**Product**
A towable spraying manipulator for shotcrete: a powered boom on wheels that carries the spray nozzle, fed by a separate concrete pump.

**Who needs it and why**
Small tunnelling and slope contractors still spray by hand, under fresh concrete and in the rebound. They can't justify a self-driven rig. One operator should spray from a safe place.

**Reach and handling**
- Nozzle tip at least 5.5 m to either side of the centreline and 6 m above the ground, from one set-up
- At least 300° of coverage round the machine; nozzle square to walls, crown and face
- 80 kg at the nozzle (filled hose and jet reaction) at any reach
- From shortest to full reach within 20 s
- An even coat without constant hand correction
- Operator up to 10 m from the machine

**Standing and moving**
- Resistance to tipping at least 1.5 times the tipping moment, all round, with full load
- Stands level on ground that varies by 100 mm
- Towed on site at walking pace, either end first
- At most 2.1 m wide on tow, concrete hose removed
- At most 2,000 kg ready for work

**Must fit**
- Towing eyes of 40 mm, DIN 74054
- Site supply 400 V three-phase, 32 A
- Concrete line DN 65, about 7 bar
- Site compressed air with claw coupling

**Safety**
- The supports can't be moved while the boom is out, and the boom can't start on a machine that doesn't stand firmly
- Emergency stops at the operator and on the machine

**Environment**
Wet, dusty, abrasive; concrete spatter on everything; pressure from the pump pulses.

**Volume, price and maker**
- 20 a year, middle price class
- Built by a steel fabricator with a small machine shop
- No dies or casting patterns for the structure; large weldments must need little machining

---

**What 80 kg at the end of a long boom asks**

The load is 785 N. With the nozzle straight ahead at full reach it acts 5.6 m from the boom's pivot (4.4 kN m) and 6.0 m from the slewing axis. The weight of boom and head adds more than that again. Three cases follow: lifting at full reach, tipping over the side, and the whole 785 N pulling sideways. Pump pulses shake all of it.

**Standing on four legs**

On its tyres the machine would tip about a line 0.65 m from its middle. Straight slide-out beams would widen that, but need separate jacks to lift. I use four swing-down legs at 45° in plan, which spread and lift in one movement. Their feet stand 3.87 by 2.34 m apart.

Each leg has a 70 mm cylinder. At 160 bar and a lever of 116 mm it lifts 61.6 kN × 0.95 × 0.116 / 0.90 m = 7.5 kN at the foot, against 4.9 kN for a quarter of 2,000 kg. Check valves hold the legs. A leg swings from 68° above level to 36° below. At the low end its foot is 138 mm under the normal ground line, with the wheels still 200 mm clear.

On these feet alone the tipping factor over the side would be an estimated 1.4. Longer legs would cost width and bend more, so a steel slab of 127 kg lies in the frame instead. It sits 0.94 m inside the nearer line of feet and adds 127 × 0.94 = 119 kg m. The other 1,400 kg bring at most 1,400 × 1.17 = 1,640 kg m, so on that estimate the factor rises to 1.4 × (1 + 119 / 1,640) = 1.5, with nothing to spare.

The frame is sawn box section 140 high and 70 or 80 wide. Side rails and nose beams have 8 mm walls, because the legs twist them. The axles are rigid and unsprung, without steering or brakes, which only walking pace allows. Parked, the machine stands on its legs. They need site current, though, and until then it could roll off down a slope, so it needs two wheel chocks, which the model doesn't have yet; on tow they are tied to a lashing lug. They go before and behind a wheel before the machine is unhitched, and again before the legs let it down, and then stay until it is hitched.

**A boom that stows short**

A folding boom of two 3 m arms swings its elbow towards the tunnel wall. A single slide of 2.9 m would need an inner section of about 3.4 m. Three slides of 760, 970 and 1,180 mm keep the longest section to 1.89 m, with at least 520 mm of overlap.

Stock square tubes nest with whatever gap the size list leaves. I fold my own hexagons, 160, 134, 108 and 82 mm across flats, from 6 mm S355. Each is two laser-cut halves with two bends, welded along ridge and keel. Standing on a corner, the hexagon offers four sloping faces, whose acetal pads guide it both upright and sideways. Each gap of 7 mm holds a 6.3 mm pad and 0.7 mm of play, for welded and painted tubes.

The tip section is the most stressed by the payload: 785 N × 2.6 m = 2.0 kN m, on about 27 cm³, is 75 MPa. The head's weight roughly doubles that.

Only one cylinder, of 60 mm outside, fits within the smallest section's 70 mm. It drives the first slide and is fed through its rod. The other two lie under a cover on top. Sequence valves run the slides in turn, so each gets the whole pump flow. I estimate 9 kN m at the base section's mouth. Over 448 mm between pad centres that is 20 kN at each end, and at friction 0.2 a drag of 2 × 20 × 0.2 / cos 30° = 9 kN. The first cylinder draws in with 18 kN.

**Lifting and slewing**

One 80 mm cylinder lifts the boom from -41° to +63°. Its lever is 193 mm at level, which gives 76.4 kN × 0.193 = 14.7 kN m. The tightest place is near 30° up: the lever has shrunk to 160 mm, for 12.2 kN m, while the payload still takes up to 4.0. The remaining 8.2 kN m must carry boom and head. The boom turns on two short 80 mm pins, so the slides can pass between them.

For slewing, an open gear ring would need a brake and a cover against concrete. A bought, enclosed worm drive of 62:1 is sealed and holds itself. At 100 bar its motor gives 215 N m × 62 × 0.38 = 5.1 kN m. The payload pulling fully sideways, with the head turned for the longest lever, takes 785 N × 6.2 m = 4.9 kN m. That uses up nearly all of it, and the drive's peak of 7 kN m is the reserve.

The concrete hose passes outside the turret and would wind up, so a welded stop limits slewing to 346°. Oil and cables have too little height there to twist that far. They cross in a rotary union with four oil ways and a slip ring.

**Aiming the jet and spreading it**

Roll of 360° and tilt of 240° point the nozzle anywhere. Both use the same type of bought rack-and-pinion actuator: 38 kN × 26 mm × 0.85 = 840 N m. The payload, at most 0.53 m off the tilt axis, takes about 415 N m.

Spinning the nozzle would spread the jet, but needs a concrete swivel. Instead an eccentric leads the nozzle carrier's tail round while a universal joint holds its front. The jet sweeps a cone of 8° and the hose doesn't spin. The throw is 165 × sin 4° = 11.5 mm. Hose weight acting 385 mm behind the joint puts 1.8 kN on the eccentric, or 21 N m of the motor's 46.

Air enters the concrete through a ring of holes in a chamber of 42CrMo4 steel. The rubber nozzle comes off with one band.

**Oil, current and interlocks**

A pump of 11 cm³ at 1,450 rpm gives 16 l/min. At 160 bar that is 4.3 kW of oil power, so a 5.5 kW motor suits the supply. The tank holds about 60 l, under a bolted lid that carries cooler and return filter.

A key frees either legs or boom. The legs move only with the boom drawn in and in its rest. The stowed boom starts only when pressure switches find load on all four feet. The remote has a 15 m cable. Its stop button and the one on the cabinet act through a two-channel safety relay.

**What twenty a year means for the shop**

The structure is sawn section, laser-cut plate and folded sheet, welded in jigs. Only the slab in the frame and the 35 mm post of the slewing stop are flame-cut, and both are warmed before welding. The post's flanks are milled before that, to fit its fork. Only seats that locate something are machined after welding: both slewing faces, the lift pivots, the holes for pins and bushes, and the seats of the telescope cylinders. Pins, bushes and the mixing chamber are turned. The nozzle alone gets a mould, since it wears out and sells as a spare.

**Building it and keeping it running**

Weld, machine and paint first. Then come axles, wheels, legs and power pack, followed by slewing drive, turret and union. The boom is nested on the bench and hung with its cylinders; concrete pipe, cover and head follow, and hoses and cables come last. Scrapers and keepers are split, so they come off without drawing the sections. Leg and boom pivots have grease nipples.

**Check against the brief**

- Reach: met. 6.5 m out and 7.2 m up to the tip; 6.1 and 6.7 m with the nozzle square to those directions.
- Coverage: met, 346°; roll and tilt set the nozzle square to any surface.
- 80 kg at any reach: not shown until the moment of boom and head is worked out against the 8.2 kN m left for it; then to be tested, with the boom about 30° up, and slewing against a full sideways pull.
- Full reach in 20 s: met, 5.9 + 4.8 + 5.9 = 17 s at full flow, while no other axis moves.
- Even coat: to be tested by spraying.
- Operator's distance: met, 15 m of cable.
- Tipping factor 1.5: not shown. Sideways the estimate only just reaches 1.5, slab included; ahead it is over 2.3. The factor must be worked out anew once the parts have been weighed, with the feet at their lowest, where they stand 60 mm further in. If it falls short, the slab must grow.
- Uneven ground: met, 138 mm.
- Towing: eyes at both ends; the stowed nozzle overhangs one of them by 1.2 m, so a drawbar 2 m long has to come with the machine for that end; it isn't drawn yet. The fixed axles scrub in turns, so handling is to be tested.
- Width on tow: met, about 1.85 m with the nozzle pointing ahead.
- Mass: estimated 1,530 kg with the slab, before oil and hoses; to be weighed.
- Eyes (40 mm, DIN 74054), supply rating (the motor takes 11 A of 32 A), concrete bore (at least 65 mm up to the nozzle) and air coupling (claw): met. The supply cable comes with a five-pole 32 A plug. The feed hose's coupling to the pump is missed: it has to suit the buyer's pump, which isn't named yet, and the model has none.
- Interlocks and stops: provided; to be tested.
- Wet, dust, abrasion and spatter: seals, scrapers and covers are provided; to be tested.
- Concrete at 7 bar, with pulses: the pipe's wall sees only 0.7 × 73 / (2 × 8) = 3 MPa. The rest isn't shown: the makers must confirm the pressure rating of hoses and couplings, and the fatigue of the boom's welds has to be worked out.
- Price: not costed.

Two weak spots remain. The hose guard bends the concrete hose to a radius of 190 mm, only two hose diameters, so I expect wear there. A worn hose can burst, so the guard must bend it no tighter than the hose maker allows. That need is missed: the maker has to name the smallest radius, the head then grows behind the nozzle, and the eccentric's load must be worked out again. The model that follows still has the 190 mm, and the wider bend must be in it before release.

The other is the slewing stop. If it broke, the hose would wind up and tear. A post 25 mm thick would see an estimated 300 MPa if driven into at full torque, only 345 / 300 = 1.15 against yield. So the post is 35 mm thick, in a fork widened to match. That leaves 300 × 25 / 35 = 214 MPa, or 1.6 against yield where 1.5 is usual. That is too close for an estimate, so the stress, including the blow of the moving boom, must be calculated before release and the stop then tested.

design.py (build123d, millimetres) builds the pieces and their assembly, and ends with product, the parts list, where each made piece names the folder of its shop programs. Its other words: bodies: what moves as one, the first standing still; joins: how the copies of a body hold; joints: a tree, each at 0 in the pose drawn; stops: copies that meet at the end of a range; loops: pins that close a linkage; couples: gears, screws, belts and cables; cables: drawn only; order: each copy with the way it comes from, and how far; show: about six seconds of the product at work; carries: the load of its use; yearly: how many are made in a year; spec: the ratings, loads, sizes and flows of such a product; drives: what moves each axis; tools: tool points with their payload. Part 1 of 6:

FILE: design.py
"""Towable electro-hydraulic shotcrete manipulator: carriage on four outriggers, slewing turret, telescopic boom, spray head."""

from math import acos, asin, atan2, cos, degrees, hypot, pi, radians, sin, sqrt, tan

from build123d import *


# ---- Pose
SLEW, LIFT, ROLL, LEG_DROOP = 48, 6, 5, 27  # from straight ahead, above level, nozzle side down, below level
SLEW_RANGE, ROLL_RANGE, TILT_RANGE = (-166, 180), (-180, 180), (-52, 188)  # lift and legs swing as far as their cylinders go
TILT = 90  # nozzle square to the boom

# ---- Frame: x along it, turret at the -x end
DECK = 780
RAIL, MEMBER = (70, 140, 8), (70, 140, 5)  # box sections: wide, high, wall. Side rails and nose beams take the twist of the outriggers
SPINE = (80, 140, 5)
SQUARE = (70, 70, 5)  # axles, post, cabinet stands
FRAME_HALF, CORNER_X, NOSE_ANGLE = 430, 1095, 45
RAIL_Y, RAIL_Z = FRAME_HALF - RAIL[0] / 2, DECK - RAIL[1] / 2
RAIL_HALF = CORNER_X - RAIL[0] / 2 * tan(radians(NOSE_ANGLE / 2))
NOSE_BEAM = (RAIL_Y - SPINE[0] / 2) / sin(radians(NOSE_ANGLE))
NOSE_X = CORNER_X + FRAME_HALF - SPINE[0] / 2
AXLE_X, END_MEMBER_X, POST_X, TANK_MEMBER_X, PEDESTAL_SPAN = 660, 1030, 640, 390, 400
CROSS_LENGTH = 2 * (FRAME_HALF - RAIL[0])
SPINE_LENGTH = NOSE_X - END_MEMBER_X - RAIL[0] / 2
BALLAST = (TANK_MEMBER_X + AXLE_X - PEDESTAL_SPAN / 2 - MEMBER[0], 260, 80)  # fills the bay between two members, along the near side rail
BALLAST_AT = ((TANK_MEMBER_X - AXLE_X + PEDESTAL_SPAN / 2) / 2, BALLAST[1] / 2 + RAIL[0] - FRAME_HALF)
TOW_PLATE, TOW_LENGTH = (100, 140, 20), 330
TOW_BOLTS = [(a * 26, b * 26) for a in (1, -1) for b in (1, -1)]
LASHING_X, LASHING = 1020, (75, 130, 12)
POST_TOP, REST_T, REST_LENGTH, REST_SIDE, REST_WIDTH, REST_FLARE = 1550, 4, 90, 55, 166, 20
BOOM_SWITCH, BOOM_SWITCH_PITCH, BOOM_SWITCH_SEAT, BOOM_SWITCH_DROP = (31, 60, 32), 20, 24, 42  # EN 50047, behind the post: wide, high, deep; two M4, under their heads, below the rest
PLUNGER, PLUNGER_OUT, PLUNGER_PROUD = (8, 20, 6), 22, 4  # stem, cap, travel; from the post; above the floor of the rest
STAND_X, STAND_LENGTH = (1165, 1325), 560
THREAD_BUSH = (16, 12)  # welded into thin walls, for M8
PEDESTAL_PLATE, PEDESTAL_TUBE, PEDESTAL_FLANGE, HOSE_WAY = (480, 450, 12), (355.6, 8), (420, 22), 150
RING_Z = 874
PEDESTAL_HEIGHT = RING_Z - PEDESTAL_FLANGE[1] - DECK - PEDESTAL_PLATE[2]

# ---- Axles and wheels; z of the stub runs outward from the end plate
AXLE_Z, AXLE_LENGTH, TRACK = 575, 1000, 1300
AXLE_PLATE = (150, 140, 15)
AXLE_END = (86, 86, 12)  # the plate that closes each end of the beam
AXLE_HALF = AXLE_LENGTH / 2 - AXLE_END[2]
AXLE_BOLTS = [(a * 57, b * 54) for a in (1, -1) for b in (1, -1)]
TYRE_D, TYRE_W, RIM_D, RIM_W, TREAD_BLOCKS = 750, 200, 381, 150, 64
WHEEL_MID = (TRACK - AXLE_LENGTH) / 2
STUB_SEAL, STUB_INNER, STUB_OUTER, STUB_END, HUB_FACE, HUB_END = 85, 105, 180, 222, 190, 215
WHEEL_BOLT_CIRCLE, DISC_T = 170, 6  # six M14 x 1.5
WHEEL_BOLT, WHEEL_BOLT_HEAD, WHEEL_CONE = (14, 1.5, 25), (24, 19, 10), 60  # thread, pitch, long under the cone; collar, flats, high; the angle of cone and seat
WHEEL_SEAT, WHEEL_BOSS, HUB_BOSS = 21, (26, 36, 2), (30, 24)  # the seat's mouth; its pressed boss: top, foot, rise; behind the hub's flange: across, thread
BEARINGS = {"30208": (40, 80, 19.75, 18, 16), "30206": (30, 62, 17.25, 16, 14), "32912": (60, 85, 17, 17, 14)}  # ISO 355: d, D, T, B, C

# ---- Outriggers: x outward from the nose beam, z from the floor
LEG_ROOT = (1145, 380)
LEG_PIVOT, RAM_PIVOT, RAM_LUG = (214, 520), (124, 700), (636, 102)  # the lug along and above the leg
BRACKET_T, BRACKET_GAP, LUG_T, WEB = 12, 86, 15, (90, 10)
LUG_THROAT = (-32, -22)  # from the rod's pin: room for the barrel's mouth when the leg is folded
TONGUE = (54, 25)  # the bracket reaches under the beam, and holds its section square: long, deep
BRACKET_OUTLINE = [(0, DECK - RAIL[1] - 2 * TONGUE[1]), (180, 468), (264, 468), (264, 600), (165, DECK), (0, DECK),
                   (0, DECK - RAIL[1]), (-TONGUE[0], DECK - RAIL[1]), (-TONGUE[0], DECK - RAIL[1] - TONGUE[1])]
LEG_TUBE, LEG_TAIL, LEG_MOUTH = (80, 80, 5), 45, 695
LEG_SLIDE, LEG_PLATE_T, SLIDE_NOSE, SLIDE_BEVEL = (70, 70, 5), 12, 38, 30
LEG_BLOCK, LEG_BLOCK_AT = (70, 50, 28), (275, -15)
FOOT_PIN_Z, FOOT, FOOT_LUG_T, FOOT_GAP = 60, (160, 140, 10), 10, 72
LEG_LENGTH = (LEG_PIVOT[1] - FOOT_PIN_Z) / sin(radians(LEG_DROOP))
LEG_PIN, FOOT_PIN, LIFT_PIN, PIN_PLAY, FOOT_EYE = 30, 25, 40, 0.1, 25.6
LEG_BOSS, LEG_BUSH = (49.8, 36, 85), 30  # outside, bore, length
LEG_BOSS_HOLE = 50
LEG_GRIP, FOOT_GRIP = BRACKET_GAP + 2 * BRACKET_T, FOOT_GAP + 2 * FOOT_LUG_T
CIRCLIPS = {25: (23.9, 1.2), 30: (28.6, 1.5), 40: (37.5, 1.75)}  # DIN 471: groove, thickness
CIRCLIP_FORMS = {25: (4.4, 3, 2, 4.2), 30: (5, 3.5, 2, 4.2), 40: (6, 4.4, 2.5, 5.6)}  # lug, back, plier hole, gap
PIN_SHIMS, SHIM_RINGS = 3, {25: 35, 30: 42, 40: 50}  # DIN 988: the pack under each circlip is picked from 0 to 6 to suit the welded fork
PRESS, BUSH_PRESS, BUSH_PLAY = 0.04, 0.08, 0.1  # a bush closes in as it is pressed
LEG_RAM = dict(bore=70, rod=40, tube=80, closed=505, stroke=310, pin=LEG_PIN, eye=50, wide=(BRACKET_GAP - 1, LEG_TUBE[0] - 1))
RAM_VALVE = (56, 44, 40)  # the load-holding valve on each barrel
LEG_SWITCH, LEG_SWITCH_PORT, LEG_SWITCH_Z = (22, 60), (13.2, 1.337, 12), 63  # it feels the oil that bears the foot: across, long; G 1/4; above the barrel's axis

# ---- Slewing drive and turret: x toward the boom, z from the floor
RING_D, RING_H, RACE_D, RING_BALL, RING_TEETH, RING_MODULE, RING_WORM_D = 490, 87, 335, 20, 62, 7, 56  # inside
RING_WORM_Y, RING_WORM_Z, RING_BARREL = (RING_TEETH * RING_MODULE + RING_WORM_D) / 2, 43, 175
RING_BOLTS, INNER_CIRCLE, OUTER_CIRCLE = 16, 270, 392
RING_BORE, RING_OUTER_BORE, RING_PILOT, PILOT_PLAY = 210, RACE_D + 4, 3, 0.2  # both seats are faced after welding, round a pilot
STOP_POST, STOP_RADIUS, STOP_ANGLE = (80, 28, 35), 250, 42  # foot, top, thick; from the slewing axis; from straight back
STOP_FORK, STOP_SLOT = ((170, 118), (293, 80)), (0.2, 4)  # on the pedestal's flange: reach and half width of its root and of its tip; play round the post, corners
STOP_HALF = (360 - SLEW_RANGE[1] + SLEW_RANGE[0]) / 2
BOLT_ACCESS = (30, 160)  # slewing brings this hole over each screw of the inner ring: across, angle
FIXTURE_HOLE, FIXTURE_SCREWS = 6.6, (178, 6, 90)  # they hold both seats down on the mill: circle, count, angle
TURRET_Z, TURRET_BASE_T = RING_Z + RING_H, 22
TURRET_FLOOR = TURRET_Z + TURRET_BASE_T
# A rotary union with a slip ring hangs in the turret's base: z from the turret's floor
UNION_FLANGE, UNION_BOLTS = (160, 24, 12), [(a * 62, b * 62) for a in (1, -1) for b in (1, -1)]  # across, its ears, thick; M8
UNION_DEPTH, UNION_PLAY = 98, 1  # of the housing under its flange; in the base's hole, and in the fork
UNION_SPINDLE, UNION_COLLAR, UNION_FOOT = 70, (84, 8), (100, RING_Z - PEDESTAL_FLANGE[1] - 4 - TURRET_FLOOR)  # collar: across, thick; foot: across, its underside
UNION_TONGUE, UNION_FORK = (25, 54, 4), (50, 68)  # on the pedestal's flange: wide, its tip from the axis, corners; on the spindle: wide, reach
UNION_PORTS = {"pressure": (1, -1, "G 1/2"), "return": (1, 1, "G 1/2"), "slew A": (-1, 1, "G 1/4"), "slew B": (-1, -1, "G 1/4")}  # the quarter in which each lies
UNION_TOP_PORT, UNION_FOOT_PORT, UNION_FITTINGS = (50, 23), (24, 24), {"G 1/2": (27, 24, 70), "G 1/4": (19, 16, 55)}  # adapter and hose end: flats, ferrule, long
SLIP_RING, SLIP_RING_CORE, SLIP_RING_GLAND = (64, 100, 3), 34, (5, 10)  # across, above the flange, wall; across its rings; a gland: wider than its cable, long
SLIP_RING_LEADS = {"coils": (12, 98, 0), "lamp": (8, 80, 11), "telescope": (5, 64, -11)}  # cable, the z of its gland, its y under the spindle
CHEEK_T, CHEEK_GAP, CHEEK_TOP = 20, 200, 1655
CHEEK_Y = CHEEK_GAP / 2 + CHEEK_T
BOOM_PIVOT, LIFT_FOOT = (400, 1588), (235, 1043)
CHEEK_OUTLINE = [(-210, TURRET_FLOOR), (210, TURRET_FLOOR), (282, 1015), (282, 1075), (205, 1160), (205, 1400), (440, 1400), (468, 1560), (468, CHEEK_TOP), (-70, CHEEK_TOP), (-200, 1290)]
CHEEK_WINDOW = (45, 1330, 210, 125)  # centre, wide, high
WALL_T, FRONT_WALL, REAR_WALL = 10, (125, 265), (-100, 420)  # x, height
FRONT_WAY, REAR_WAY = (90, 1155), (130, 1130)  # for hoses: across, z
RIB_X, RIB = (-37, -106), (70, 25, 275)  # foot, top, height
CHEEK_RIB_X, CHEEK_RIB, CHEEK_RIB_END = 176, (30, 630, 25), (10, 60)  # upright, before the window: deep, high, thick; its top runs out to so deep, over so long
FOOT_BOSS = (60, 29)
TRUNNION, TRUNNION_FLANGE, TRUNNION_CIRCLE = 80, (130, 10), 104  # short pins, so that the sections pass between them
TRUNNION_BUSH, TRUNNION_SEAT = (90, 110, 4.5), (13, 70)  # seat, flange across and thick; the seat's depth in the cradle, and the hole in its floor
GREASE_WAY, NIPPLE_THREAD = (5, 4, 29), 8  # along a trunnion pin, across it, how deep
LIFT_RAM = dict(bore=80, rod=45, tube=94, closed=433, stroke=300, pin=LIFT_PIN, eye=62, wide=(CHEEK_GAP - 2 * FOOT_BOSS[1] - 1, 159))  # its piston ends the lift at -41 and +63 degrees
LAMP_BAR, LAMP_X, LAMP_Y, LAMP_BAR_LENGTH, LAMP = (50, 50, 4), 60, 215, 200, (175, 150, 65)
LAMP_ACCESS = 18
VALVE_X, VALVE_Z, VALVE_SECTIONS, VALVE_PITCH, VALVE_END, VALVE_BODY = 85, 1130, 6, 38, 34, (130, 85)
VALVE_BAR, VALVE_BAR_THREAD = (130, 30, 40), 22
VALVE_HEIGHT = VALVE_SECTIONS * VALVE_PITCH + 2 * VALVE_END
VALVE_BOLTS = [(a * 45, z) for a in (1, -1) for z in (VALVE_END / 2, VALVE_HEIGHT - VALVE_END / 2)]

# ---- Boom: x along its axis from above the pivot. Hexagons that stand on a corner, each of two folded halves
PIVOT_DROP, LIFT_LUG = 60, (172, -152)
FLATS, SHELL_T, SHELL_BEND = (160, 134, 108, 82), 6, 8
TAILS, MOUTHS = (-320, -278, -255, -225), (1035, 1265, 1475, 1665)
STROKES = (760, 970, 1180)  # each leaves 400 or more between the pads
COLLAR_T, COLLAR_RIM, COLLAR_RIDGE, COLLAR_PLAY, HEAD_PLATE_T, END_PLATE_T, SECOND_TAIL_T = 20, 14, 90, 0.8, 25, 15, 12
EARED_T = 2 * COLLAR_T  # a collar that bears a cylinder is of two plates
SCRAPER, KEEPER, KEEPER_THREAD = (5, 1.2), (4, 2.8), 15  # thick, gap to the section inside
PAD_LENGTH, PAD_WIDTHS, PAD_PLAY, PAD_INSET = 100, (60, 45, 30), 0.7, 55  # the play of each side suits welded, painted tubes
PAD_T = (FLATS[0] - FLATS[1]) / 2 - SHELL_T - PAD_PLAY
PAD_LIP, PAD_THREAD, PAD_SCREW_Z, PAD_PEGS, PAD_PEG_X = 14, 9, 1.5, (25, 20, 12), (-28, 28)  # a lip or two pegs take a pad's drag into the wall
PAD_FACES = (30, 150, 210, 330)  # from upright, about the boom
CRADLE_T = 15
CRADLE_OUTLINE = [(-85, 34), (-85, -100), (40, -215), (200, -205), (430, -34), (430, 34)]
CRADLE_FIXTURE = [(-55, -100), (60, -180), (250, -120)]  # holes that hold the plate while its seat is bored
JACK_AT, JACK_NOSE, EAR = (112, 82), 40, 60  # cylinders under the cover, 10 clear of the collar that they pass
JACK_SIZES = (dict(bore=50, rod=30, tube=60, neck=24, stud=24), *[dict(bore=40, rod=25, tube=48, neck=20, stud=16)] * 2)
JACK = dict(piston=32, gland=24, base=12)
JACK_LENGTHS = [stroke + JACK["piston"] + JACK["gland"] + JACK["base"] for stroke in STROKES]
JACK_SEAT = (50, JACK_NOSE + 1, 8)  # welded on an ear, then faced square to the section: across, bore, thick
JACK_SEATS, ROD_SEATS = (SECOND_TAIL_T, *[EARED_T + JACK_SEAT[2]] * 2), (END_PLATE_T, EARED_T, HEAD_PLATE_T)  # what each nose and each rod's neck passes through
JACK_SHOULDERS, ROD_FACES = (TAILS[1], MOUTHS[1] - JACK_SEATS[1], MOUTHS[2] - JACK_SEATS[2]), (TAILS[0], MOUTHS[2] - EARED_T, MOUTHS[3])
# The rods' ends float in their plates, further than the sections can drop and twist in their pads: the rods only push and pull.
ROD_FLOAT, STEM_FLOAT, ROD_END_PLAY, ROD_WASHER, ROD_SLEEVE = 8, 2.5, 0.4, (56, 8), (30, 50)  # each way: outer rods, inner rod; along; across, thick; across, its flange
ROD_HOLE, STEM_HOLE = JACK_SIZES[1]["neck"] + 2 * ROD_FLOAT, ROD_SLEEVE[0] + 2 * STEM_FLOAT
TAIL_SWITCH, TAIL_SWITCH_AT, TAIL_SWITCH_GAP = (12, 60), (0, -52), 2  # it feels the second section's tail when that is home: M12 x 1, long; in the base tail plate
ROD_BLOCK, ROD_PEG, ROD_NUT = ((-34, 66), 68, 44), (50, 8, 10), 16  # from the first rod's axis, high, long; its peg: from the axis, across, long; a nut's height
JACK_REACH = [abs(face - shoulder) - ROD_WASHER[1] for face, shoulder in zip(ROD_FACES, JACK_SHOULDERS)]
NOSE_LENGTHS, NECK_LENGTHS = [t + 13 for t in JACK_SEATS], [ROD_WASHER[1] + t + ROD_END_PLAY for t in ROD_SEATS]
ROD_NUTS_AT = [reach + neck + under for reach, neck, under in zip(JACK_REACH, NECK_LENGTHS, (ROD_BLOCK[2], *[ROD_WASHER[1]] * 2))]
JACK_VALVE, CARTRIDGE = (60, 56, (-130, -12)), (19, 12)  # on the inner side of an outer barrel: from its axis, high, along; a valve's cap: flats, high
SHOE, SHOE_SPIGOT, SHOE_PLAY = (56, 8, 28, 32), (13, 23), 0.2  # on an outer barrel's tail: across, land, tip, long; its screw clamps a washer on the spigot; over its rail
SHOE_RAIL, SHOE_RAIL_SPAN = (30, 20, 3), (140, 1055)  # it leads the shoe past the base collar
SHOE_RAIL_TOP = JACK_AT[1] - SHOE[0] / 2 - SHOE_PLAY
COVER_SPAN, COVER_T, COVER_BEND = (320, 1640), 2, 4
COVER_HALF, COVER_TOP, COVER_EDGE, COVER_CHAMFER = 150, 122, 40, 26  # inside
COVER_BRACKET_T, COVER_BRACKET_X, COVER_SCREW_Z = 12, (480, 980), 48
PIPE, PIPE_AT, PIPE_SPAN, PIPE_COLLAR = (88.9, 8), (205, -18), (85, 915), (104, 60, 12)  # collar: across, long, lip
SADDLE_X, SADDLE_T, SADDLE_RIM, SADDLE_SCREW, SADDLE_THREAD, SADDLE_EAR = (240, 650), 20, 14, 60, 21, 14
HOSE_D, HOSE_BORE, ELBOW = 95, 65, (22, 110, 30, 100)  # DN 65; hose tail: neck, radius, angle, ferrule
BUNDLE_D, GROMMET_WALL = 40, 2.5
HANGER, HANGER_Z, HANGER_X, HANGER_OUT = (80, 8), -14, (790, 1110, 1325), (105, 130, 55)  # a clamp on each of three sections gives every stroke a loop of its own
HANGER_LENGTHS = (150, 75)
BUNDLE_CLAMP, BUNDLE_BOLTS, WELD_PLATE = (71, 30, 29), [(26, 0), (-26, 0)], (73, 30, 3)  # DIN 3015-1, group 5

# ---- Rotary actuators for roll and tilt: z is the output axis, the rack lies along x
RACK_BORE, RACK_TUBE, PINION_D, RACK_Y, RACK_Z = 55, 66, 52, -38, 56
RACK_PISTON, RACK_CAP = 14, (70, 12, 34)  # cap: across, floor, long
CASE_D, CASE_H, CASE_BACK, CASE_THREAD, CASE_CIRCLE = 136, 109, 5, 22, 112
OUT_FLANGE, OUT_FACE, OUT_PILOT, OUT_SEAL = (132, 16), 126, (24, 4), (70, 85, 8)
CASE_BOLTS, OUT_BOLTS = 6, 8  # M10
DOWEL, DOWEL_HOLE, DOWEL_SLOT = (12, 20), 10, 14  # ISO 2338, m6 in H7; a case's second dowel stands in a slot so long, which points at the first
OUT_DOWEL, DOWEL_SEAT = (0, -30), DOWEL[0] - 0.03  # the pilot centres an output, and one dowel, pressed into the plate on it, clocks it
HOLDING_VALVE, HOLDING_PORTS = (40, -106, 25), [(-95, RACK_Z + 13), (-95, RACK_Z - 13)]  # half length, lowest y, half height

# ---- Oil motors
HEAD_MOTOR = dict(d=60, long=112, pilot=63, bolts=80, hole=9, shaft=16, reach=28, key=5, key_end=27)
SLEW_MOTOR = dict(d=92, long=165, pilot=82.55, bolts=106.4, hole=13.5, shaft=25, reach=48, key=8, key_end=45)  # SAE A
MOTOR_FLANGE_T, SPIGOT = 10, 5

# ---- Head: x along the boom, y along the jet, z along the tilt axis
TILT_X = 2362  # behind the nozzle
ARM, ARM_DROP, ARM_FLANGE, ARM_GAP = (70, 90, 4), 10, (132, 132, 15), 116
ARM_FROM = MOUTHS[3] + HEAD_PLATE_T + OUT_FACE + ARM_FLANGE[2]
ARM_LENGTH = TILT_X - ARM_GAP - ARM_FROM
TILT_Z, FLOOR_T, FLOOR_LAP = -ARM_DROP - ARM[1] / 2, 20, 200
HOLDER_T, SPINE_T, SPINE_X, HOLDER_Z = 12, 15, 197, TILT_Z + OUT_FACE
GIMBAL, CONE, CRANK_REACH = (264, 360, -54), 4, 165  # wobble
THROW = CRANK_REACH * sin(radians(CONE))
WOBBLE_FACE, PIVOT_FACE, YOKE = 140, 416, (50, 25, 54, 32, 39)  # DIN 808: across, bore, long, bore depth, pin
CRANK_D, CRANK_FROM, BALL_BEARING = 58, 147, (15, 26, 12, 9, 22)  # GE 15: d, D, B, C, sphere
CRANK_LENGTH = round(GIMBAL[1] - CRANK_REACH * cos(radians(CONE)) + 5 - CRANK_FROM, 1)
WOBBLE_BLOCK, CRANK_BEARING = (50, 104, 58), (60, 85, 13)  # toward the nozzle, high, long; 61912: d, D, B
WOBBLE_BOLTS, WOBBLE_THREAD = [(a * 38, z) for a in (1, -1) for z in (12, WOBBLE_BLOCK[2] - 22)], 21  # M10
CARRIER_D, CARRIER_EYE, NOZZLE_OFFSET = 34, 56, 124
CARRIER_PLATE_AT, CARRIER_PLATE_D = -138, 160  # along the jet from the gimbal
JACKET, FACE_PLATE_T, AIR_PORT, AIR_PITCH = (140, 100), 10, 26.4, 1.814  # ports G 3/4
JACKET_GROOVE, GALLERY_LEAD, SPOT_FACE = (97, 36), (1.5, 4), (40, 66.5)  # the air gallery, and the lead-in for the O-rings at its edges; the seat of each port: across, from the axis
PORT_SEAL, TAIL_STUD = (27.05, 29.89, 34.93, 2.49, 0.37), 20  # bonded seal G 3/4: bore of its lip and of its ring, across, thick, the lip's rise
TIE_BOLTS = [(a * 43, b * 43) for a in (1, -1) for b in (1, -1)]
CHAMBER_D, CHAMBER_THREAD, CHAMBER_TAIL, CHAMBER_NOSE, AIR_HOLES, O_RING = 85, 76, 42, (80, 72), (8, 7), (80, 3)  # inside the jacket
O_RING_AT, CHAMBER_PITCH, BEAD_AT, BEAD = (14, JACKET[1] - 14), 4, 24, (16, 2.5)  # bead of the nozzle: from its root; wide, high
NOZZLE_FROM, NOZZLE_LENGTH, NOZZLE_ROOT, NOZZLE_TIP, NOZZLE_OUTLET, NOZZLE_SOCKET = -4, 507, 106, 57, 45, 50
FERRULE, HOSE_STRAIGHT, GUARD_D, GUARD_BEND, GUARD_STRAIGHT = (98, 86), 157, 128, (190, 77), 165
HOSE_NUT, CRIMP = (102, 42), (70, 39)  # across, long
GUARD_RIBS, GUARD_BEND_RIBS = 15, 20
SLEEVE_AT, GUARD_CLAMP_AT, CROSS_AT, CROSS_LENGTH_AIR = -322, -370, 100, 70
CLAMPS = {"coupling": (PIPE[0] + 1, 124, 40), "sleeve": (HOSE_D, 116, 64), "guard": (HOSE_D, 132, 26)}  # bore, across, wide
AIR_HOSE_D, OIL_HOSE_D = 28, 13
TIE, TIE_HEAD, TIE_BITE, PAIR_PITCH = (4.8, 1.3), (8, 7.9, 5.6), 0.5, OIL_HOSE_D  # cable tie: wide, thick; its head: long, wide, high; into the hose; two hoses that it ties
CLAMP_BAR, CLAMP_PITCH, CLAMP_TOP, CLAMP_WASHER = (30, 20), 22, -135, (6.4, 18, 1.6)

# ---- Power pack and controls
MOTOR_Y, MOTOR_FACE, MOTOR_H, MOTOR_RAIL = -215, 650, 132, (460, 60, 20)  # IEC 132 S, B35
MOTOR_Z = DECK + MOTOR_RAIL[2] + MOTOR_H
MOTOR_FEET, MOTOR_TRACK, BELL_LENGTH = (89, 229), 216, 140
MOTOR_RAIL_X = END_MEMBER_X + RAIL[0] / 2 - MOTOR_RAIL[0] / 2
BELL_BOLTS = [(a * 265 / 2 / sqrt(2), b * 265 / 2 / sqrt(2)) for a in (1, -1) for b in (1, -1)]
PUMP_BOLTS = [(a * 36, b * 48) for a in (1, -1) for b in (1, -1)]
TANK, TANK_AT, TANK_T, TANK_BEND, TANK_LID_T, SKID = (560, 370, 308), (710, 235), 3, 6, 8, (50, 6)
SKID_Y, SKID_LENGTH = (110, 310), END_MEMBER_X - TANK_MEMBER_X + RAIL[0]
TANK_Z = DECK + SKID[1]
TANK_RIM, GASKET_T, GASKET_SQUEEZE, LID_PITCHES = (26, 8), 2, 0.3, (5, 3)  # rim: wide, thick; the lid comes off for cleaning
LID_Z = TANK_Z + TANK[2] + TANK_RIM[1] + GASKET_T - GASKET_SQUEEZE + TANK_LID_T
TANK_PORT, SIGHT_PORT, DRAIN_X, TANK_BOSS, BAFFLE = (-105, 40), (140, 240), 200, (46, 34), (200, 40)  # baffle: high, its cut corners
COOLER_AT, COOLER, COOLER_LEG = (595, 200), (290, 270), 110
COOLER_BOLTS = [(a * 120, b * 95) for a in (1, -1) for b in (1, -1)]
FILLER_AT, FILTER_AT, SWITCH_AT, FILTER_BOLTS = (815, 200), (925, 200), (870, 340), ((0, 46), (0, -46))  # the level switch
SHELF, SHELF_AT = (280, 192, 10), (210, 316)
LEG_VALVE_AT, LEG_VALVE_PITCH, LEG_VALVE_BOLTS = (178, 292), 34, [(a * 80, b * 40) for a in (1, -1) for b in (1, -1)]
LINE_FILTER_AT, LINE_FILTER_BOLTS, LINE_FILTER_PORT = (304, 356), ((0, 44), (0, -44)), (58, 40)  # beside the valve, so that a hose joins them; its unions: out, up
REMOTE, REMOTE_AT, REMOTE_HOLDER, REMOTE_STUDS = (270, 165, 80), (770, 1048), (120, 400, 6), ((-35, 0), (35, 0))
REMOTE_STUD, REMOTE_PLAY = (10, 18, 3), 0.6  # neck, head across and thick
CABINET, CABINET_X, CABINET_T, DOOR_T = (212, 460, 400), 1130, 2, 18  # deep, wide, high
CABINET_Z, CABINET_LUG_Y = DECK + SQUARE[1], 255
DOOR_SCREWS = [(a * 215, b * 185) for a in (1, -1) for b in (1, -1)]
PANEL, PANEL_STAND = (390, 340, 6), 12
PANEL_SCREWS = [(a * 180, b * 155) for a in (1, -1) for b in (1, -1)]
DIN_RAILS, DIN_SCREW_IN = {"DIN rail": (0, 85, 340), "Short rail": (68, -70, 240)}, 7  # middle, long; only 24 V comes to the short one
DEVICES = {"Motor breaker": ("DIN rail", -125, 45, 90, 95), "Contactor": ("DIN rail", -77, 45, 80, 90), "Phase monitor": ("DIN rail", -40, 23, 90, 100),
           "Power supply": ("DIN rail", 10, 63, 124, 115), "Safety relay": ("DIN rail", 59, 23, 100, 112), "Mains terminals": ("DIN rail", 122, 52, 56, 48),
           "Leg relay": ("Short rail", -29, 18, 84, 70), "Fuse block": ("Short rail", 3, 41, 72, 56), "Terminal block": ("Short rail", 100, 146, 48, 48)}  # rail, place, wide, high, deep
WAYS, SHROUD = {"Mains terminals": 5, "Fuse block": 5, "Terminal block": 34}, (2, 76, 60)  # the shroud of the mains terminals: thick, high, deep
BOARD, BOARD_AT, BOARD_STAND = (120, 100, 1.6), (-122, -70), 10
BOARD_PLUGS = {"supply": (28, 43), "remote": (-26, 43), "lamp": (2, 43), "coils": (0, -43)}
BOARD_HOLES = [(a * 54, b * 44) for a in (1, -1) for b in (1, -1)]
GLANDS = {"motor": (-1, 70, 50, 25), "earth": (-1, 150, 50, 16), "mains": (1, 70, 215, 25), "lamp": (1, 70, 50, 16), "coils": (1, 115, 50, 20), "fan": (1, 155, 50, 16),
          "rear far": (1, 70, 90, 12), "rear near": (1, 105, 90, 12), "front far": (1, 140, 90, 12), "front near": (1, 175, 90, 12),
          "telescope": (1, 70, 125, 12), "level": (1, 105, 125, 12), "rest": (1, 140, 125, 12), "lock-out": (1, 175, 125, 12)}  # one for each cable: side, from the back, up, thread
EARTH_AT, DOOR_EARTH_AT, DOOR_BOSS, LUG_REACH = (183, 85), (165, 20), 6, 24
BODY_EARTH_AT, BODY_BOSS, FRAME_EARTH_X, FRAME_EARTH_THREAD = (150, -130), 12, 210, 10
SOCKET_AT, STOP_AT, ISOLATOR_AT = (170, 295), (130, 110), (-130, 110)  # the door
START_AT, OFF_AT, KEY_AT = (-20, 110), (40, 110), (130, -40)

EDGE_BREAK = 0.3  # of cut edges that a hand meets

# ---- Standard fasteners
CAP_HEADS = {3: (5.5, 2.5), 4: (7, 3), 5: (8.5, 4), 6: (10, 5), 8: (13, 6), 10: (16, 8), 12: (18, 10), 16: (24, 14)}  # ISO 4762: head, key
HEX_HEADS = {8: (13, 5.3), 10: (16, 6.4), 12: (18, 7.5)}  # ISO 4017: flats, height
BUTTON_HEADS = {6: 10.5}  # ISO 7380
CLEAR = {3: 3.4, 4: 4.5, 5: 5.5, 6: 6.6, 8: 9, 10: 11, 12: 13.5, 14: 15.5, 16: 17.5}
PITCH = {3: 0.5, 4: 0.7, 5: 0.8, 6: 1, 8: 1.25, 10: 1.5, 12: 1.75, 14: 2, 16: 2}
ON_FLOOR = (Align.CENTER, Align.CENTER, Align.MIN)
CUT = Mode.SUBTRACT


# ======== Features that many pieces share

def ring_of(circle, count, start=0):
    return [(circle / 2 * cos(radians(start + 360 * k / count)), circle / 2 * sin(radians(start + 360 * k / count))) for k in range(count)]


def circles(places, d):
    """Holes in the open sketch."""
    with Locations(*places):
        Circle(d / 2, mode=CUT)


def rod(d, start, end, places=((0, 0),), plane=Plane.XY, mode=Mode.ADD):
    """Round bosses or bores in the open part, along the plane's normal."""
    with Locations(*[plane.location * Pos(x, y, min(start, end)) for x, y in places]):
        Cylinder(d / 2, abs(end - start), align=ON_FLOOR, mode=mode)


def bore(d, start, end, places=((0, 0),), plane=Plane.XY):
    rod(d, start, end, places, plane, CUT)


def block(x, y, z, radius=0, mode=Mode.ADD):
    """A block between limits in the open part, its upright edges rounded."""
    with BuildSketch(Plane.XY.offset(z[0])) as plan:
        with Locations((sum(x) / 2, sum(y) / 2)):
            RectangleRounded(x[1] - x[0], y[1] - y[0], radius) if radius else Rectangle(x[1] - x[0], y[1] - y[0])
    extrude(plan.sketch, z[1] - z[0], mode=mode)


def spin(profile, mode=Mode.ADD, plane=Plane.XY):
    """A half section of (r, z), revolved about the plane's normal in the open part."""
    with BuildSketch(Plane(plane.origin, plane.x_dir, -plane.y_dir)) as half:
        Polygon(*profile, align=None)
    revolve(half.sketch, Axis(plane.origin, plane.z_dir), mode=mode)


def hexagon(flats, start, end, places=((0, 0),), plane=Plane.XY, mode=Mode.ADD):
    with BuildSketch(plane.offset(start)) as plan:
        with Locations(*places):
            RegularPolygon(flats / 2, 6, major_radius=False)
    extrude(plan.sketch, end - start, mode=mode)


def turned(profile):
    with BuildPart() as part:
        spin(profile)
    return part.part


def corners(sketch, places):
    """The sketch's corners at these places."""
    return [v for v in sketch.vertices() if any(hypot(v.X - x, v.Y - y) < 0.01 for x, y in places)]


def flat_plate(size, radius=0, holes=()):
    """A rectangular plate on z = 0; holes: (places, diameter)."""
    with BuildPart() as plate:
        with BuildSketch():
            RectangleRounded(*size[:2], radius) if radius else Rectangle(*size[:2])
            for places, d in holes:
                circles(places, d)
        extrude(amount=size[2])
    return plate.part


def break_outline(plate):
    """Breaks both outer edges of the open part, a flat plate."""
    faces = plate.faces().filter_by(Plane.XY).sort_by(Axis.Z)
    chamfer([edge for face in (faces[0], faces[-1]) for edge in face.outer_wire().edges()], EDGE_BREAK)


def box_section(size, start, end, mitres=(0, 0), bevel=0):
    """A hollow section along x in the open part. The mitres lean its ends with y, the bevel its far end with z."""
    w, h, wall = size
    with BuildSketch(Plane.YZ.offset(start - h)) as section:
        RectangleRounded(w, h, 2 * wall)
        RectangleRounded(w - 2 * wall, h - 2 * wall, wall, mode=CUT)
    extrude(section.sketch, end - start + 2 * h)
    split(bisect_by=Plane((start, 0, 0), z_dir=(1, -tan(radians(mitres[0])), 0)), keep=Keep.TOP)
    split(bisect_by=Plane((end, 0, 0), z_dir=(1, -tan(radians(mitres[1])), -tan(radians(bevel)))), keep=Keep.BOTTOM)


def folded(line, thickness, radius, start, end):
    """Sheet along x in the open part: line is its inner face in (y, z), turning left, and radius that of the bends."""
    ways = [(Vector(b) - Vector(a)).normalized() for a, b in zip(line, line[1:])]
    outs = [Vector(w.Y, -w.X) for w in ways]
    shifts = [outs[0], *((a + b) / (1 + a.dot(b)) for a, b in zip(outs, outs[1:])), outs[-1]]
    outer = [tuple(Vector(p) + s * thickness)[:2] for p, s in zip(line, shifts)]
    with BuildSketch(Plane.YZ.offset(start)) as section:
        Polygon(*outer, *line[::-1], align=None)
        fillet(corners(section.sketch_local, outer[1:-1]), radius + thickness)
        fillet(corners(section.sketch_local, line[1:-1]), radius)
    extrude(section.sketch, end - start)


def facing_y(y):
    """Puts a plate drawn in (x, z) with its back at y, and its thickness toward -y."""
    return Plane.XZ.offset(-y).location


def facing_x(x):
    """Puts a plate drawn in (y, z) with its back at x, and its thickness toward +x."""
    return Plane.YZ.offset(x).location


OVER = Rot(180, 0, 0)


# ======== Frame

def make_side_rail():
    with BuildPart() as rail:
        box_section(RAIL, -RAIL_HALF, RAIL_HALF, (-NOSE_ANGLE / 2, NOSE_ANGLE / 2))
    return rail.part


def make_nose_beam():
    with BuildPart() as beam:
        box_section(RAIL, 0, NOSE_BEAM, (-NOSE_ANGLE / 2, NOSE_ANGLE))
    return beam.part


def make_spine():
    with BuildPart() as spine:
        box_section(SPINE, 0, SPINE_LENGTH)
    return spine.part


def make_ballast_slab():
    """It keeps the machine from tipping over its side."""
    return flat_plate(BALLAST)


def make_cross_member():
    with BuildPart() as member:
        box_section(MEMBER, -CROSS_LENGTH / 2, CROSS_LENGTH / 2)
        bore(8, -RAIL[1] / 2, 0)  # vent
    return member.part


def make_tank_member():
    with BuildPart() as member:
        box_section(MEMBER, -CROSS_LENGTH / 2, CROSS_LENGTH / 2)
        bore(THREAD_BUSH[0], 0, RAIL[1] / 2, [(y, 0) for y in SKID_Y])
    return member.part


def make_thread_bush():
    """Welded in its chamfer, and dressed flush."""
    r, long = THREAD_BUSH[0] / 2 - 0.1, THREAD_BUSH[1]
    return turned([(4, 0), (r - 1, 0), (r, 1), (r, long - 2), (r - 2, long), (4, long)])  # M8


def make_tow_plate():
    return flat_plate(TOW_PLATE, 10, [(TOW_BOLTS, 12)])


def make_lashing_lug():
    out, high, thick = LASHING
    with BuildPart() as lug:
        with BuildSketch() as outline:
            Polygon((0, -high / 2), (15, -high / 2), (out, 0), (out, high / 2), (0, high / 2), align=None)
            fillet(corners(outline, [(out, 0), (out, high / 2)]), 28)
            circles([(out - 34, high / 2 - 36)], 36)
        extrude(amount=thick)
    return lug.part


def make_pedestal_plate():
    with BuildPart() as plate:
        add(flat_plate(PEDESTAL_PLATE, 30, [([(0, 0)], PEDESTAL_TUBE[0] - 60)]))
        break_outline(plate)
    return plate.part


def make_pedestal_tube():
    with BuildPart() as tube:
        rod(PEDESTAL_TUBE[0], 0, PEDESTAL_HEIGHT)
        bore(PEDESTAL_TUBE[0] - 2 * PEDESTAL_TUBE[1], 0, PEDESTAL_HEIGHT)
    return tube.part


def make_pedestal_flange():
    """Faced after welding; the pilot centres the slewing drive, the tongue keeps the rotary union's spindle from turning, and the fork props the slewing stop."""
    thick, (wide, tip, radius), (play, corner) = PEDESTAL_FLANGE[1], UNION_TONGUE, STOP_SLOT
    with BuildPart() as flange:
        with BuildSketch() as outline:
            Circle(PEDESTAL_FLANGE[0] / 2)
            Polygon(*[(x, -y) for x, y in STOP_FORK], *STOP_FORK[::-1], align=None, rotation=STOP_ANGLE)
            with PolarLocations(STOP_RADIUS - corner, 1, STOP_ANGLE):
                RectangleRounded(2 * STOP_POST[2], STOP_POST[0] + play, corner, align=(Align.MIN, Align.CENTER), mode=CUT)
        extrude(outline.sketch, thick)
        rod(RING_BORE - PILOT_PLAY, thick, thick + RING_PILOT)
        with BuildSketch() as opening:
            Circle(HOSE_WAY / 2)
            with Locations((tip, 0)):
                Rectangle(HOSE_WAY / 2, wide, align=(Align.MIN, Align.CENTER), mode=CUT)
            fillet(opening.vertices(), radius)
        extrude(opening.sketch, thick + RING_PILOT, mode=CUT)
        bore(FIXTURE_HOLE, 0, thick + RING_PILOT, ring_of(*FIXTURE_SCREWS))
        bore(16, 0, thick, ring_of(INNER_CIRCLE, RING_BOLTS))  # M16
    return flange.part


def make_slew_stop():
    """It stands on the pedestal's plate and in the fork of its flange, in the way of the nose of the turret's base"""
    (foot, top, thick), floor = STOP_POST, DECK + PEDESTAL_PLATE[2]
    high = TURRET_FLOOR - 4 - floor
    side = [(foot / 2, 0), (foot / 2, RING_Z - floor), (top / 2, high - TURRET_BASE_T), (top / 2, high)]
    with BuildPart() as post:
        with BuildSketch():
            Polygon(*side, *[(-x, z) for x, z in side[::-1]], align=None)
        extrude(amount=thick)
    return post.part


POST_TAPS = [(POST_TOP - BOOM_SWITCH_DROP - DECK, side * BOOM_SWITCH_PITCH / 2) for side in (1, -1)]


def make_rest_post():
    with BuildPart() as post:
        box_section(SQUARE, 0, POST_TOP - DECK - REST_T)
        bore(4, -SQUARE[1] / 2, 0, POST_TAPS)  # M4
    return post.part


REST_SLOPE = (REST_WIDTH - SQUARE[0] + 20) / 2 * tan(radians(30))
REST_LINE = [(-REST_WIDTH / 2 - REST_FLARE, REST_SLOPE + REST_SIDE), (-REST_WIDTH / 2, REST_SLOPE), (10 - SQUARE[0] / 2, 0),
             (SQUARE[0] / 2 - 10, 0), (REST_WIDTH / 2, REST_SLOPE), (REST_WIDTH / 2 + REST_FLARE, REST_SLOPE + REST_SIDE)]


def make_boom_rest():
    """The trough in which the boom travels: the slewing stop lines the boom up with it, and its lips flare."""
    with BuildPart() as rest:
        folded(REST_LINE, REST_T, SHELL_BEND, -REST_LENGTH / 2, REST_LENGTH / 2)
    return rest.part


def make_cabinet_stand():
    with BuildPart() as stand:
        box_section(SQUARE, -STAND_LENGTH / 2, STAND_LENGTH / 2)
        chamfer(stand.faces().filter_by(Plane.YZ).edges(), EDGE_BREAK)
        bore(THREAD_BUSH[0], 0, SQUARE[1] / 2, [(CABINET_LUG_Y, 0), (-CABINET_LUG_Y, 0)])
    return stand.part


MOTOR_RAIL_HOLES = [(MOTOR_FACE + x - MOTOR_RAIL_X, 0) for x in MOTOR_FEET]
SHELF_HOLES = [(at[0] + x - SHELF_AT[0], at[1] + y - SHELF_AT[1]) for at, bolts in ((LEG_VALVE_AT, LEG_VALVE_BOLTS), (LINE_FILTER_AT, LINE_FILTER_BOLTS)) for x, y in bolts]
REMOTE_HOLDER_Z = DECK - RAIL[1] + 40 + REMOTE_HOLDER[1] / 2


def make_motor_rail():
    with BuildPart() as rail:
        add(flat_plate(MOTOR_RAIL, 5, [(MOTOR_RAIL_HOLES, 10)]))  # M10
        bore(6, MOTOR_RAIL[2] - FRAME_EARTH_THREAD, MOTOR_RAIL[2], [(FRAME_EARTH_X, 0)])  # M6
    return rail.part


def make_valve_shelf():
    return flat_plate(SHELF, 12, [(SHELF_HOLES, 8)])  # M8


def make_remote_holder():
    """The remote hangs by two studs in open slots"""
    wide, high, thick = REMOTE_HOLDER
    floor = REMOTE_AT[1] - REMOTE_STUD[0] / 2 - REMOTE_HOLDER_Z
    with BuildPart() as holder:
        with BuildSketch():
            RectangleRounded(wide, high, 15)
            with Locations(*[(x, floor + high / 2) for x, _ in REMOTE_STUDS]):
                SlotOverall(high, REMOTE_STUD[0] + REMOTE_PLAY, rotation=90, mode=CUT)
        extrude(amount=thick)
        break_outline(holder)
    return holder.part


# ======== Axles

def make_axle_seat():
    return flat_plate(AXLE_PLATE, 10, [(AXLE_BOLTS, 12)])  # M12


def make_axle_plate():
    return flat_plate(AXLE_PLATE, 10, [(AXLE_BOLTS, CLEAR[12])])


def make_axle_beam():
    with BuildPart() as beam:
        box_section(SQUARE, -AXLE_HALF, AXLE_HALF)
    return beam.part

def make_axle_end_plate():
    """Welded all round to the beam, and all round to the stub's collar."""
    return flat_plate(AXLE_END, 16, [([(0, 0)], SQUARE[0] - 2 * SQUARE[2])])


STUB_THREAD = STUB_OUTER + BEARINGS["30206"][2] - 1
STUB = [(0, -70), (28.5, -70), (29.7, -68), (29.7, 0), (33, 0), (33, 15), (28, 30), (28, STUB_SEAL - 3), (25, STUB_SEAL), (25, STUB_INNER - 2), (24, STUB_INNER),
        (20, STUB_INNER), (20, STUB_INNER + 21), (15, STUB_OUTER - 6), (15, STUB_THREAD - 1), (14, STUB_THREAD), (12, STUB_THREAD), (12, STUB_END - 1.5), (10.5, STUB_END), (0, STUB_END)]


def make_stub_axle():
    """Seats for a 50 seal and bearings 30208 and 30206; M24 x 1.5."""
    return turned(STUB)


# ======== Outriggers

def make_leg_bracket():
    with BuildPart() as plate:
        with BuildSketch() as outline:
            Polygon(*BRACKET_OUTLINE, align=None)
            fillet(corners(outline, BRACKET_OUTLINE[1:5]), 40)
            fillet(corners(outline, BRACKET_OUTLINE[6:7]), 2 * RAIL[2] - 2)
            circles([LEG_PIVOT, RAM_PIVOT], LEG_PIN)
        extrude(amount=BRACKET_T)
        break_outline(plate)
    return plate.part


def make_bracket_web():
    return flat_plate((WEB[0], BRACKET_GAP, WEB[1]))


def make_leg_tube():
    with BuildPart() as tube:
        box_section(LEG_TUBE, -LEG_TAIL, LEG_MOUTH - LEG_PLATE_T)
        bore(LEG_BOSS_HOLE, -LEG_TUBE[0], LEG_TUBE[0], plane=Plane.XZ)
    return tube.part


def make_leg_plate():
    """Closes the leg's tube; the slimmer end of the leg is welded onto it."""
    return flat_plate((*LEG_TUBE[:2], LEG_PLATE_T), 2 * LEG_TUBE[2])


def make_leg_slide():
    with BuildPart() as tube:
        box_section(LEG_SLIDE, LEG_MOUTH, LEG_LENGTH + SLIDE_NOSE, bevel=SLIDE_BEVEL)
        bore(FOOT_EYE, -LEG_SLIDE[0], LEG_SLIDE[0], [(LEG_LENGTH, 0)], Plane.XZ)
    return tube.part


def sleeve(outer, inner, length, edge=0.5):
    """Half section of a tube with its four edges broken."""
    r, R = inner / 2, outer / 2
    return [(r + edge, 0), (R - edge, 0), (R, edge), (R, length - edge), (R - edge, length), (r + edge, length), (r, length - edge), (r, edge)]


def make_leg_boss():
    with BuildPart() as boss:
        spin(sleeve(*LEG_BOSS))
        bore(6, 0, -LEG_BOSS[0], [(0, LEG_BOSS[2] / 2)], Plane.YZ)  # M6: grease enters between the two bushes
    return boss.part


def make_leg_bush():
    return turned(sleeve(LEG_BOSS[1] + BUSH_PRESS, LEG_PIN + BUSH_PLAY, LEG_BUSH))


def make_leg_lug():
    """Drawn about the rod's pin; it laps the side of the leg."""
    foot = -RAM_LUG[1] + 5
    with BuildPart() as lug:
        with BuildSketch() as outline:
            Polygon((-75, foot), (48, foot), (48, -45), (30, 36), (-28, 36), LUG_THROAT, (-75, -60), align=None)
            fillet(corners(outline, [(30, 36), (-28, 36), LUG_THROAT]), 30)
            circles([(0, 0)], LEG_PIN)
        extrude(amount=LUG_T)
    return lug.part


def make_foot_plate():
    return flat_plate(FOOT, 20)


def make_foot_lug():
    foot = FOOT[2] - FOOT_PIN_Z
    with BuildPart() as lug:
        with BuildSketch() as outline:
            Polygon((-52, foot), (52, foot), (22, 28), (-22, 28), align=None)
            fillet(corners(outline, [(22, 28), (-22, 28)]), 26)
            circles([(0, 0)], FOOT_PIN)
        extrude(amount=FOOT_LUG_T)
    return lug.part


def pin_profile(d, grip):
    """A headed pin that points to -z, with its DIN 471 groove."""
    r, (groove, clip) = (d - PIN_PLAY) / 2, CIRCLIPS[d]
    near = -grip - PIN_SHIMS - 0.3
    far, end = near - 0.1 - clip, -grip - PIN_SHIMS - 8
    return [(0, end), (r - 1, end), (r, end + 2), (r, far), (groove / 2, far), (groove / 2, near), (r, near), (r, 0), (d / 2 + 6, 0), (d / 2 + 6, 5), (d / 2 + 5, 6), (0, 6)]


PINS = {"Leg pin": (LEG_PIN, LEG_GRIP), "Foot pin": (FOOT_PIN, FOOT_GRIP), "Lift foot pin": (LIFT_PIN, 2 * CHEEK_Y), "Lift rod pin": (LIFT_PIN, FLATS[0] + 2 * CRADLE_T)}


def make_leg_pin():
    return turned(pin_profile(*PINS["Leg pin"]))


def make_foot_pin():
    return turned(pin_profile(*PINS["Foot pin"]))


def make_lift_foot_pin():
    return turned(pin_profile(*PINS["Lift foot pin"]))


def make_lift_rod_pin():
    return turned(pin_profile(*PINS["Lift rod pin"]))


# ======== Turret

def make_turret_base():
    """Faced after welding, round a pilot for the slewing ring. Each flank of its nose meets the stop squarely."""
    flank = [Vector(r, -STOP_POST[1] / 2).rotate(Axis.Z, STOP_HALF) for r in (RING_D / 2 - 10, STOP_RADIUS + STOP_POST[2])]
    with BuildPart() as base:
        with BuildSketch():
            Circle(RING_D / 2)
            Polygon(*[(p.X, -p.Y) for p in flank], *[(p.X, p.Y) for p in flank[::-1]], align=None, rotation=STOP_ANGLE - STOP_HALF)
        extrude(amount=TURRET_BASE_T)
        rod(RING_OUTER_BORE - PILOT_PLAY, -RING_PILOT, 0)
        bore(HOSE_WAY, -RING_PILOT, TURRET_BASE_T)
        bore(FIXTURE_HOLE, -RING_PILOT, TURRET_BASE_T, ring_of(*FIXTURE_SCREWS))
        bore(BOLT_ACCESS[0], -RING_PILOT, TURRET_BASE_T, ring_of(INNER_CIRCLE, 1, BOLT_ACCESS[1]))
        bore(CLEAR[16], 0, TURRET_BASE_T, ring_of(OUTER_CIRCLE, RING_BOLTS))
        bore(8, -RING_PILOT, TURRET_BASE_T, UNION_BOLTS)  # M8
    return base.part


TRUNNION_BOLTS = ring_of(TRUNNION_CIRCLE, 4, 45)
CHEEK_TAPS = [(BOOM_PIVOT[0] + x, BOOM_PIVOT[1] + z) for x, z in TRUNNION_BOLTS]


def make_turret_cheek():
    with BuildPart() as cheek:
        with BuildSketch() as outline:
            Polygon(*CHEEK_OUTLINE, align=None)
            fillet(corners(outline, CHEEK_OUTLINE[2:]), 45)
            with Locations(CHEEK_WINDOW[:2]):
                RectangleRounded(*CHEEK_WINDOW[2:], 25, mode=CUT)
            circles([BOOM_PIVOT], TRUNNION)
            circles([LIFT_FOOT], LIFT_PIN)
            circles(CHEEK_TAPS, 10)  # M10
        extrude(amount=CHEEK_T)
    return cheek.part


def make_turret_front_wall():
    return flat_plate((CHEEK_GAP, FRONT_WALL[1], WALL_T), holes=[([(0, FRONT_WAY[1] - TURRET_FLOOR - FRONT_WALL[1] / 2)], FRONT_WAY[0])])


def make_turret_rear_wall():
    return flat_plate((CHEEK_GAP, REAR_WALL[1], WALL_T), holes=[([(0, REAR_WAY[1] - TURRET_FLOOR - REAR_WALL[1] / 2)], REAR_WAY[0])])


VALVE_BAR_TAPS = [(x, 0) for x, _ in VALVE_BOLTS[::2]]


def make_valve_bar():
    with BuildPart() as bar:
        Box(*VALVE_BAR, align=ON_FLOOR)
        bore(8, VALVE_BAR[2] - VALVE_BAR_THREAD, VALVE_BAR[2], VALVE_BAR_TAPS)  # M8
    return bar.part


def make_turret_rib():
    foot, top, high = RIB
    with BuildPart() as rib:
        with BuildSketch():
            Polygon((12, 0), (foot, 0), (foot, 20), (top, high), (0, high), (0, 12), align=None)
        extrude(amount=WALL_T)
    return rib.part


def make_cheek_rib():
    """It keeps the cheek from spreading off its trunnion."""
    (deep, high, thick), (tip, run) = CHEEK_RIB, CHEEK_RIB_END
    with BuildPart() as rib:
        with BuildSketch():
            Polygon((0, 0), (deep, 0), (deep, high - run), (tip, high), (0, high), align=None)
        extrude(amount=thick)
        chamfer(rib.edges().filter_by(Plane.XY).filter_by(lambda edge: min(edge.center().X, edge.center().Y) > EDGE_BREAK), EDGE_BREAK)
    return rib.part


def make_lift_boss():
    return turned(sleeve(FOOT_BOSS[0], LIFT_PIN, FOOT_BOSS[1]))


def make_lamp_bar():
    with BuildPart() as bar:
        box_section(LAMP_BAR, CHEEK_GAP / 2, CHEEK_GAP / 2 + LAMP_BAR_LENGTH)
        chamfer(bar.faces().filter_by(Plane.YZ).edges(), EDGE_BREAK)
        bore(CLEAR[10], 0, LAMP_BAR[1], [(LAMP_Y, 0)])
        bore(LAMP_ACCESS, -LAMP_BAR[1], 0, [(LAMP_Y, 0)])
    return bar.part


TRUNNION_LENGTH, TRUNNION_R = CHEEK_Y - FLATS[0] / 2 - CRADLE_T + TRUNNION_SEAT[0] - 1, (TRUNNION - PIN_PLAY / 2) / 2
TRUNNION_PIN = [(0, -TRUNNION_LENGTH), (TRUNNION_R - 1, -TRUNNION_LENGTH), (TRUNNION_R, 1 - TRUNNION_LENGTH), (TRUNNION_R, 0), (TRUNNION_FLANGE[0] / 2, 0),
                (TRUNNION_FLANGE[0] / 2, TRUNNION_FLANGE[1] - 1), (TRUNNION_FLANGE[0] / 2 - 1, TRUNNION_FLANGE[1]), (0, TRUNNION_FLANGE[1])]


def make_trunnion_pin():
    thick, r, floor = TRUNNION_FLANGE[1], GREASE_WAY[0] / 2, -GREASE_WAY[2] - GREASE_WAY[1]
    with BuildPart() as pin:
        spin(TRUNNION_PIN)
        bore(CLEAR[10], 0, thick, TRUNNION_BOLTS)
        bore(6, thick - NIPPLE_THREAD, thick)  # M6
        spin([(0, thick), (r, thick), (r, floor), (0, floor - 0.6 * r)], CUT)
        bore(GREASE_WAY[1], 0, TRUNNION, [(0, -GREASE_WAY[2])], Plane.YZ)
    return pin.part


def make_trunnion_bush():
    outer, flange, thick = TRUNNION_BUSH
    r, R, end = (TRUNNION + BUSH_PLAY) / 2, (outer + BUSH_PRESS) / 2, 0.5 - TRUNNION_SEAT[0]
    return turned([(r + 0.5, end), (R - 0.5, end), (R, end + 1), (R, 0), (flange / 2, 0), (flange / 2, thick - 0.5), (flange / 2 - 0.5, thick), (r + 1, thick), (r, thick - 1), (r, end + 0.5)])


# ======== Boom

def hex_line(flats):
    """The +y half of a hexagon that stands on a corner."""
    high = flats / sqrt(3)
    return [(0, -high), (flats / 2, -high / 2), (flats / 2, high / 2), (0, high)]


def on_face(angle, flats, x):
    """On a sloping face of a hexagon: x along the boom, z out of the face."""
    return Rot(-angle, 0, 0) * Pos(x, 0, flats / 2)


def peg_holes(k):
    """Where the pegs of the tail pads enter a half of section k."""
    return [on_face(angle, FLATS[k], TAILS[k] + PAD_INSET + x) for x in PAD_PEG_X for angle in PAD_FACES[:2] if k > 0]


NOTCHES = [wide + 1 for wide in PAD_WIDTHS]  # in each mouth, for the lips of its pads


def half_shell(k):
    with BuildPart() as shell:
        folded(hex_line(FLATS[k] - 2 * SHELL_T), SHELL_T, SHELL_BEND, TAILS[k], MOUTHS[k])
        for face in peg_holes(k):
            bore(PAD_PEGS[k - 1], -SHELL_T - 1, 1, plane=Plane(face))
        if k < len(NOTCHES):
            with Locations(*[on_face(angle, FLATS[k] - SHELL_T, MOUTHS[k]) for angle in PAD_FACES[:2]]):
                Box(2 * PAD_LIP, NOTCHES[k], SHELL_T + 2, mode=CUT)
    return shell.part


def make_base_shell():
    return half_shell(0)


def make_second_shell():
    return half_shell(1)


def make_third_shell():
    return half_shell(2)


def make_tip_shell():
    return half_shell(3)


def hex_outline(flats, radius, mode=Mode.ADD):
    with BuildSketch() as outline:
        RegularPolygon(flats / 2, 6, major_radius=False, rotation=90)
        fillet(outline.vertices(), radius)
    add(outline.sketch, mode=mode)


EAR_CORNERS = [(JACK_AT[0] + a * EAR / 2, JACK_AT[1] + b * EAR / 2) for a, b in ((1, -1), (1, 1), (-1, 1))]


def over_pads(across, out):
    """In the boom's section: so far along each sloping face from its middle, and so far from the axis. Those of the +y half come first."""
    return [tuple(Vector(s, out).rotate(Axis.Z, -angle))[:2] for angle in PAD_FACES for s in across]


def keeper_screws(k):
    return over_pads((-PAD_WIDTHS[k] / 2, PAD_WIDTHS[k] / 2), (FLATS[k] + COLLAR_RIM) / 2)


def pad_screws(k):
    return over_pads((0,), FLATS[k] / 2 - SHELL_T + PAD_SCREW_Z)


def collar(k, ears):
    """It slips over the welded tube with play, and is drawn up against the two lower faces. ears: for each side that rises to a telescope cylinder, its hole."""
    keel, low, high, ridge = hex_line(FLATS[k] + 2 * COLLAR_RIM)
    near, far = ([(side * y, z) for y, z in (low, *(EAR_CORNERS if side in ears else [high]))] for side in (1, -1))
    with BuildPart() as ring:
        with BuildSketch() as outline:
            Polygon(keel, *near, (0, max(ridge[1], COLLAR_RIDGE)), *far[::-1], align=None)
            tips = corners(outline, [(side * y, z) for side in ears for y, z in EAR_CORNERS])
            fillet([v for v in outline.vertices() if v not in tips], 12)
            for side, hole in ears.items():
                fillet(corners(outline, [(side * y, z) for y, z in EAR_CORNERS]), 28)
                circles([(side * JACK_AT[0], JACK_AT[1])], hole)
            with Locations((0, COLLAR_PLAY / cos(radians(30)))):
                hex_outline(FLATS[k] + 2 * COLLAR_PLAY, 3, CUT)
        extrude(amount=COLLAR_T)
        bore(6, COLLAR_T - KEEPER_THREAD, COLLAR_T, keeper_screws(k))  # M6
    return ring.part


def make_base_collar():
    return collar(0, {})


def make_second_collar():
    return collar(1, {-1: JACK_NOSE + 1})


def make_third_collar():
    return collar(2, {-1: ROD_HOLE, 1: JACK_NOSE + 1})


CLAMP_TAPS, CLAMP_THREAD = [(0, CLAMP_TOP + 14), (0, CLAMP_TOP + 14 - 3 * CLAMP_PITCH - 28)], 12
CASE_TAPS, CASE_DOWELS, OUT_TAPS = ring_of(CASE_CIRCLE, CASE_BOLTS), ring_of(CASE_CIRCLE, 2, 90), ring_of(CASE_CIRCLE, OUT_BOLTS, 180 / OUT_BOLTS)


def case_seat():
    """In the open sketch: the holes for an actuator's screws and first dowel, and the slot for its second."""
    circles(CASE_TAPS, CLEAR[10])
    circles(CASE_DOWELS[:1], DOWEL[0])
    with Locations(CASE_DOWELS[1]):
        SlotOverall(DOWEL_SLOT, DOWEL[0], rotation=90, mode=CUT)
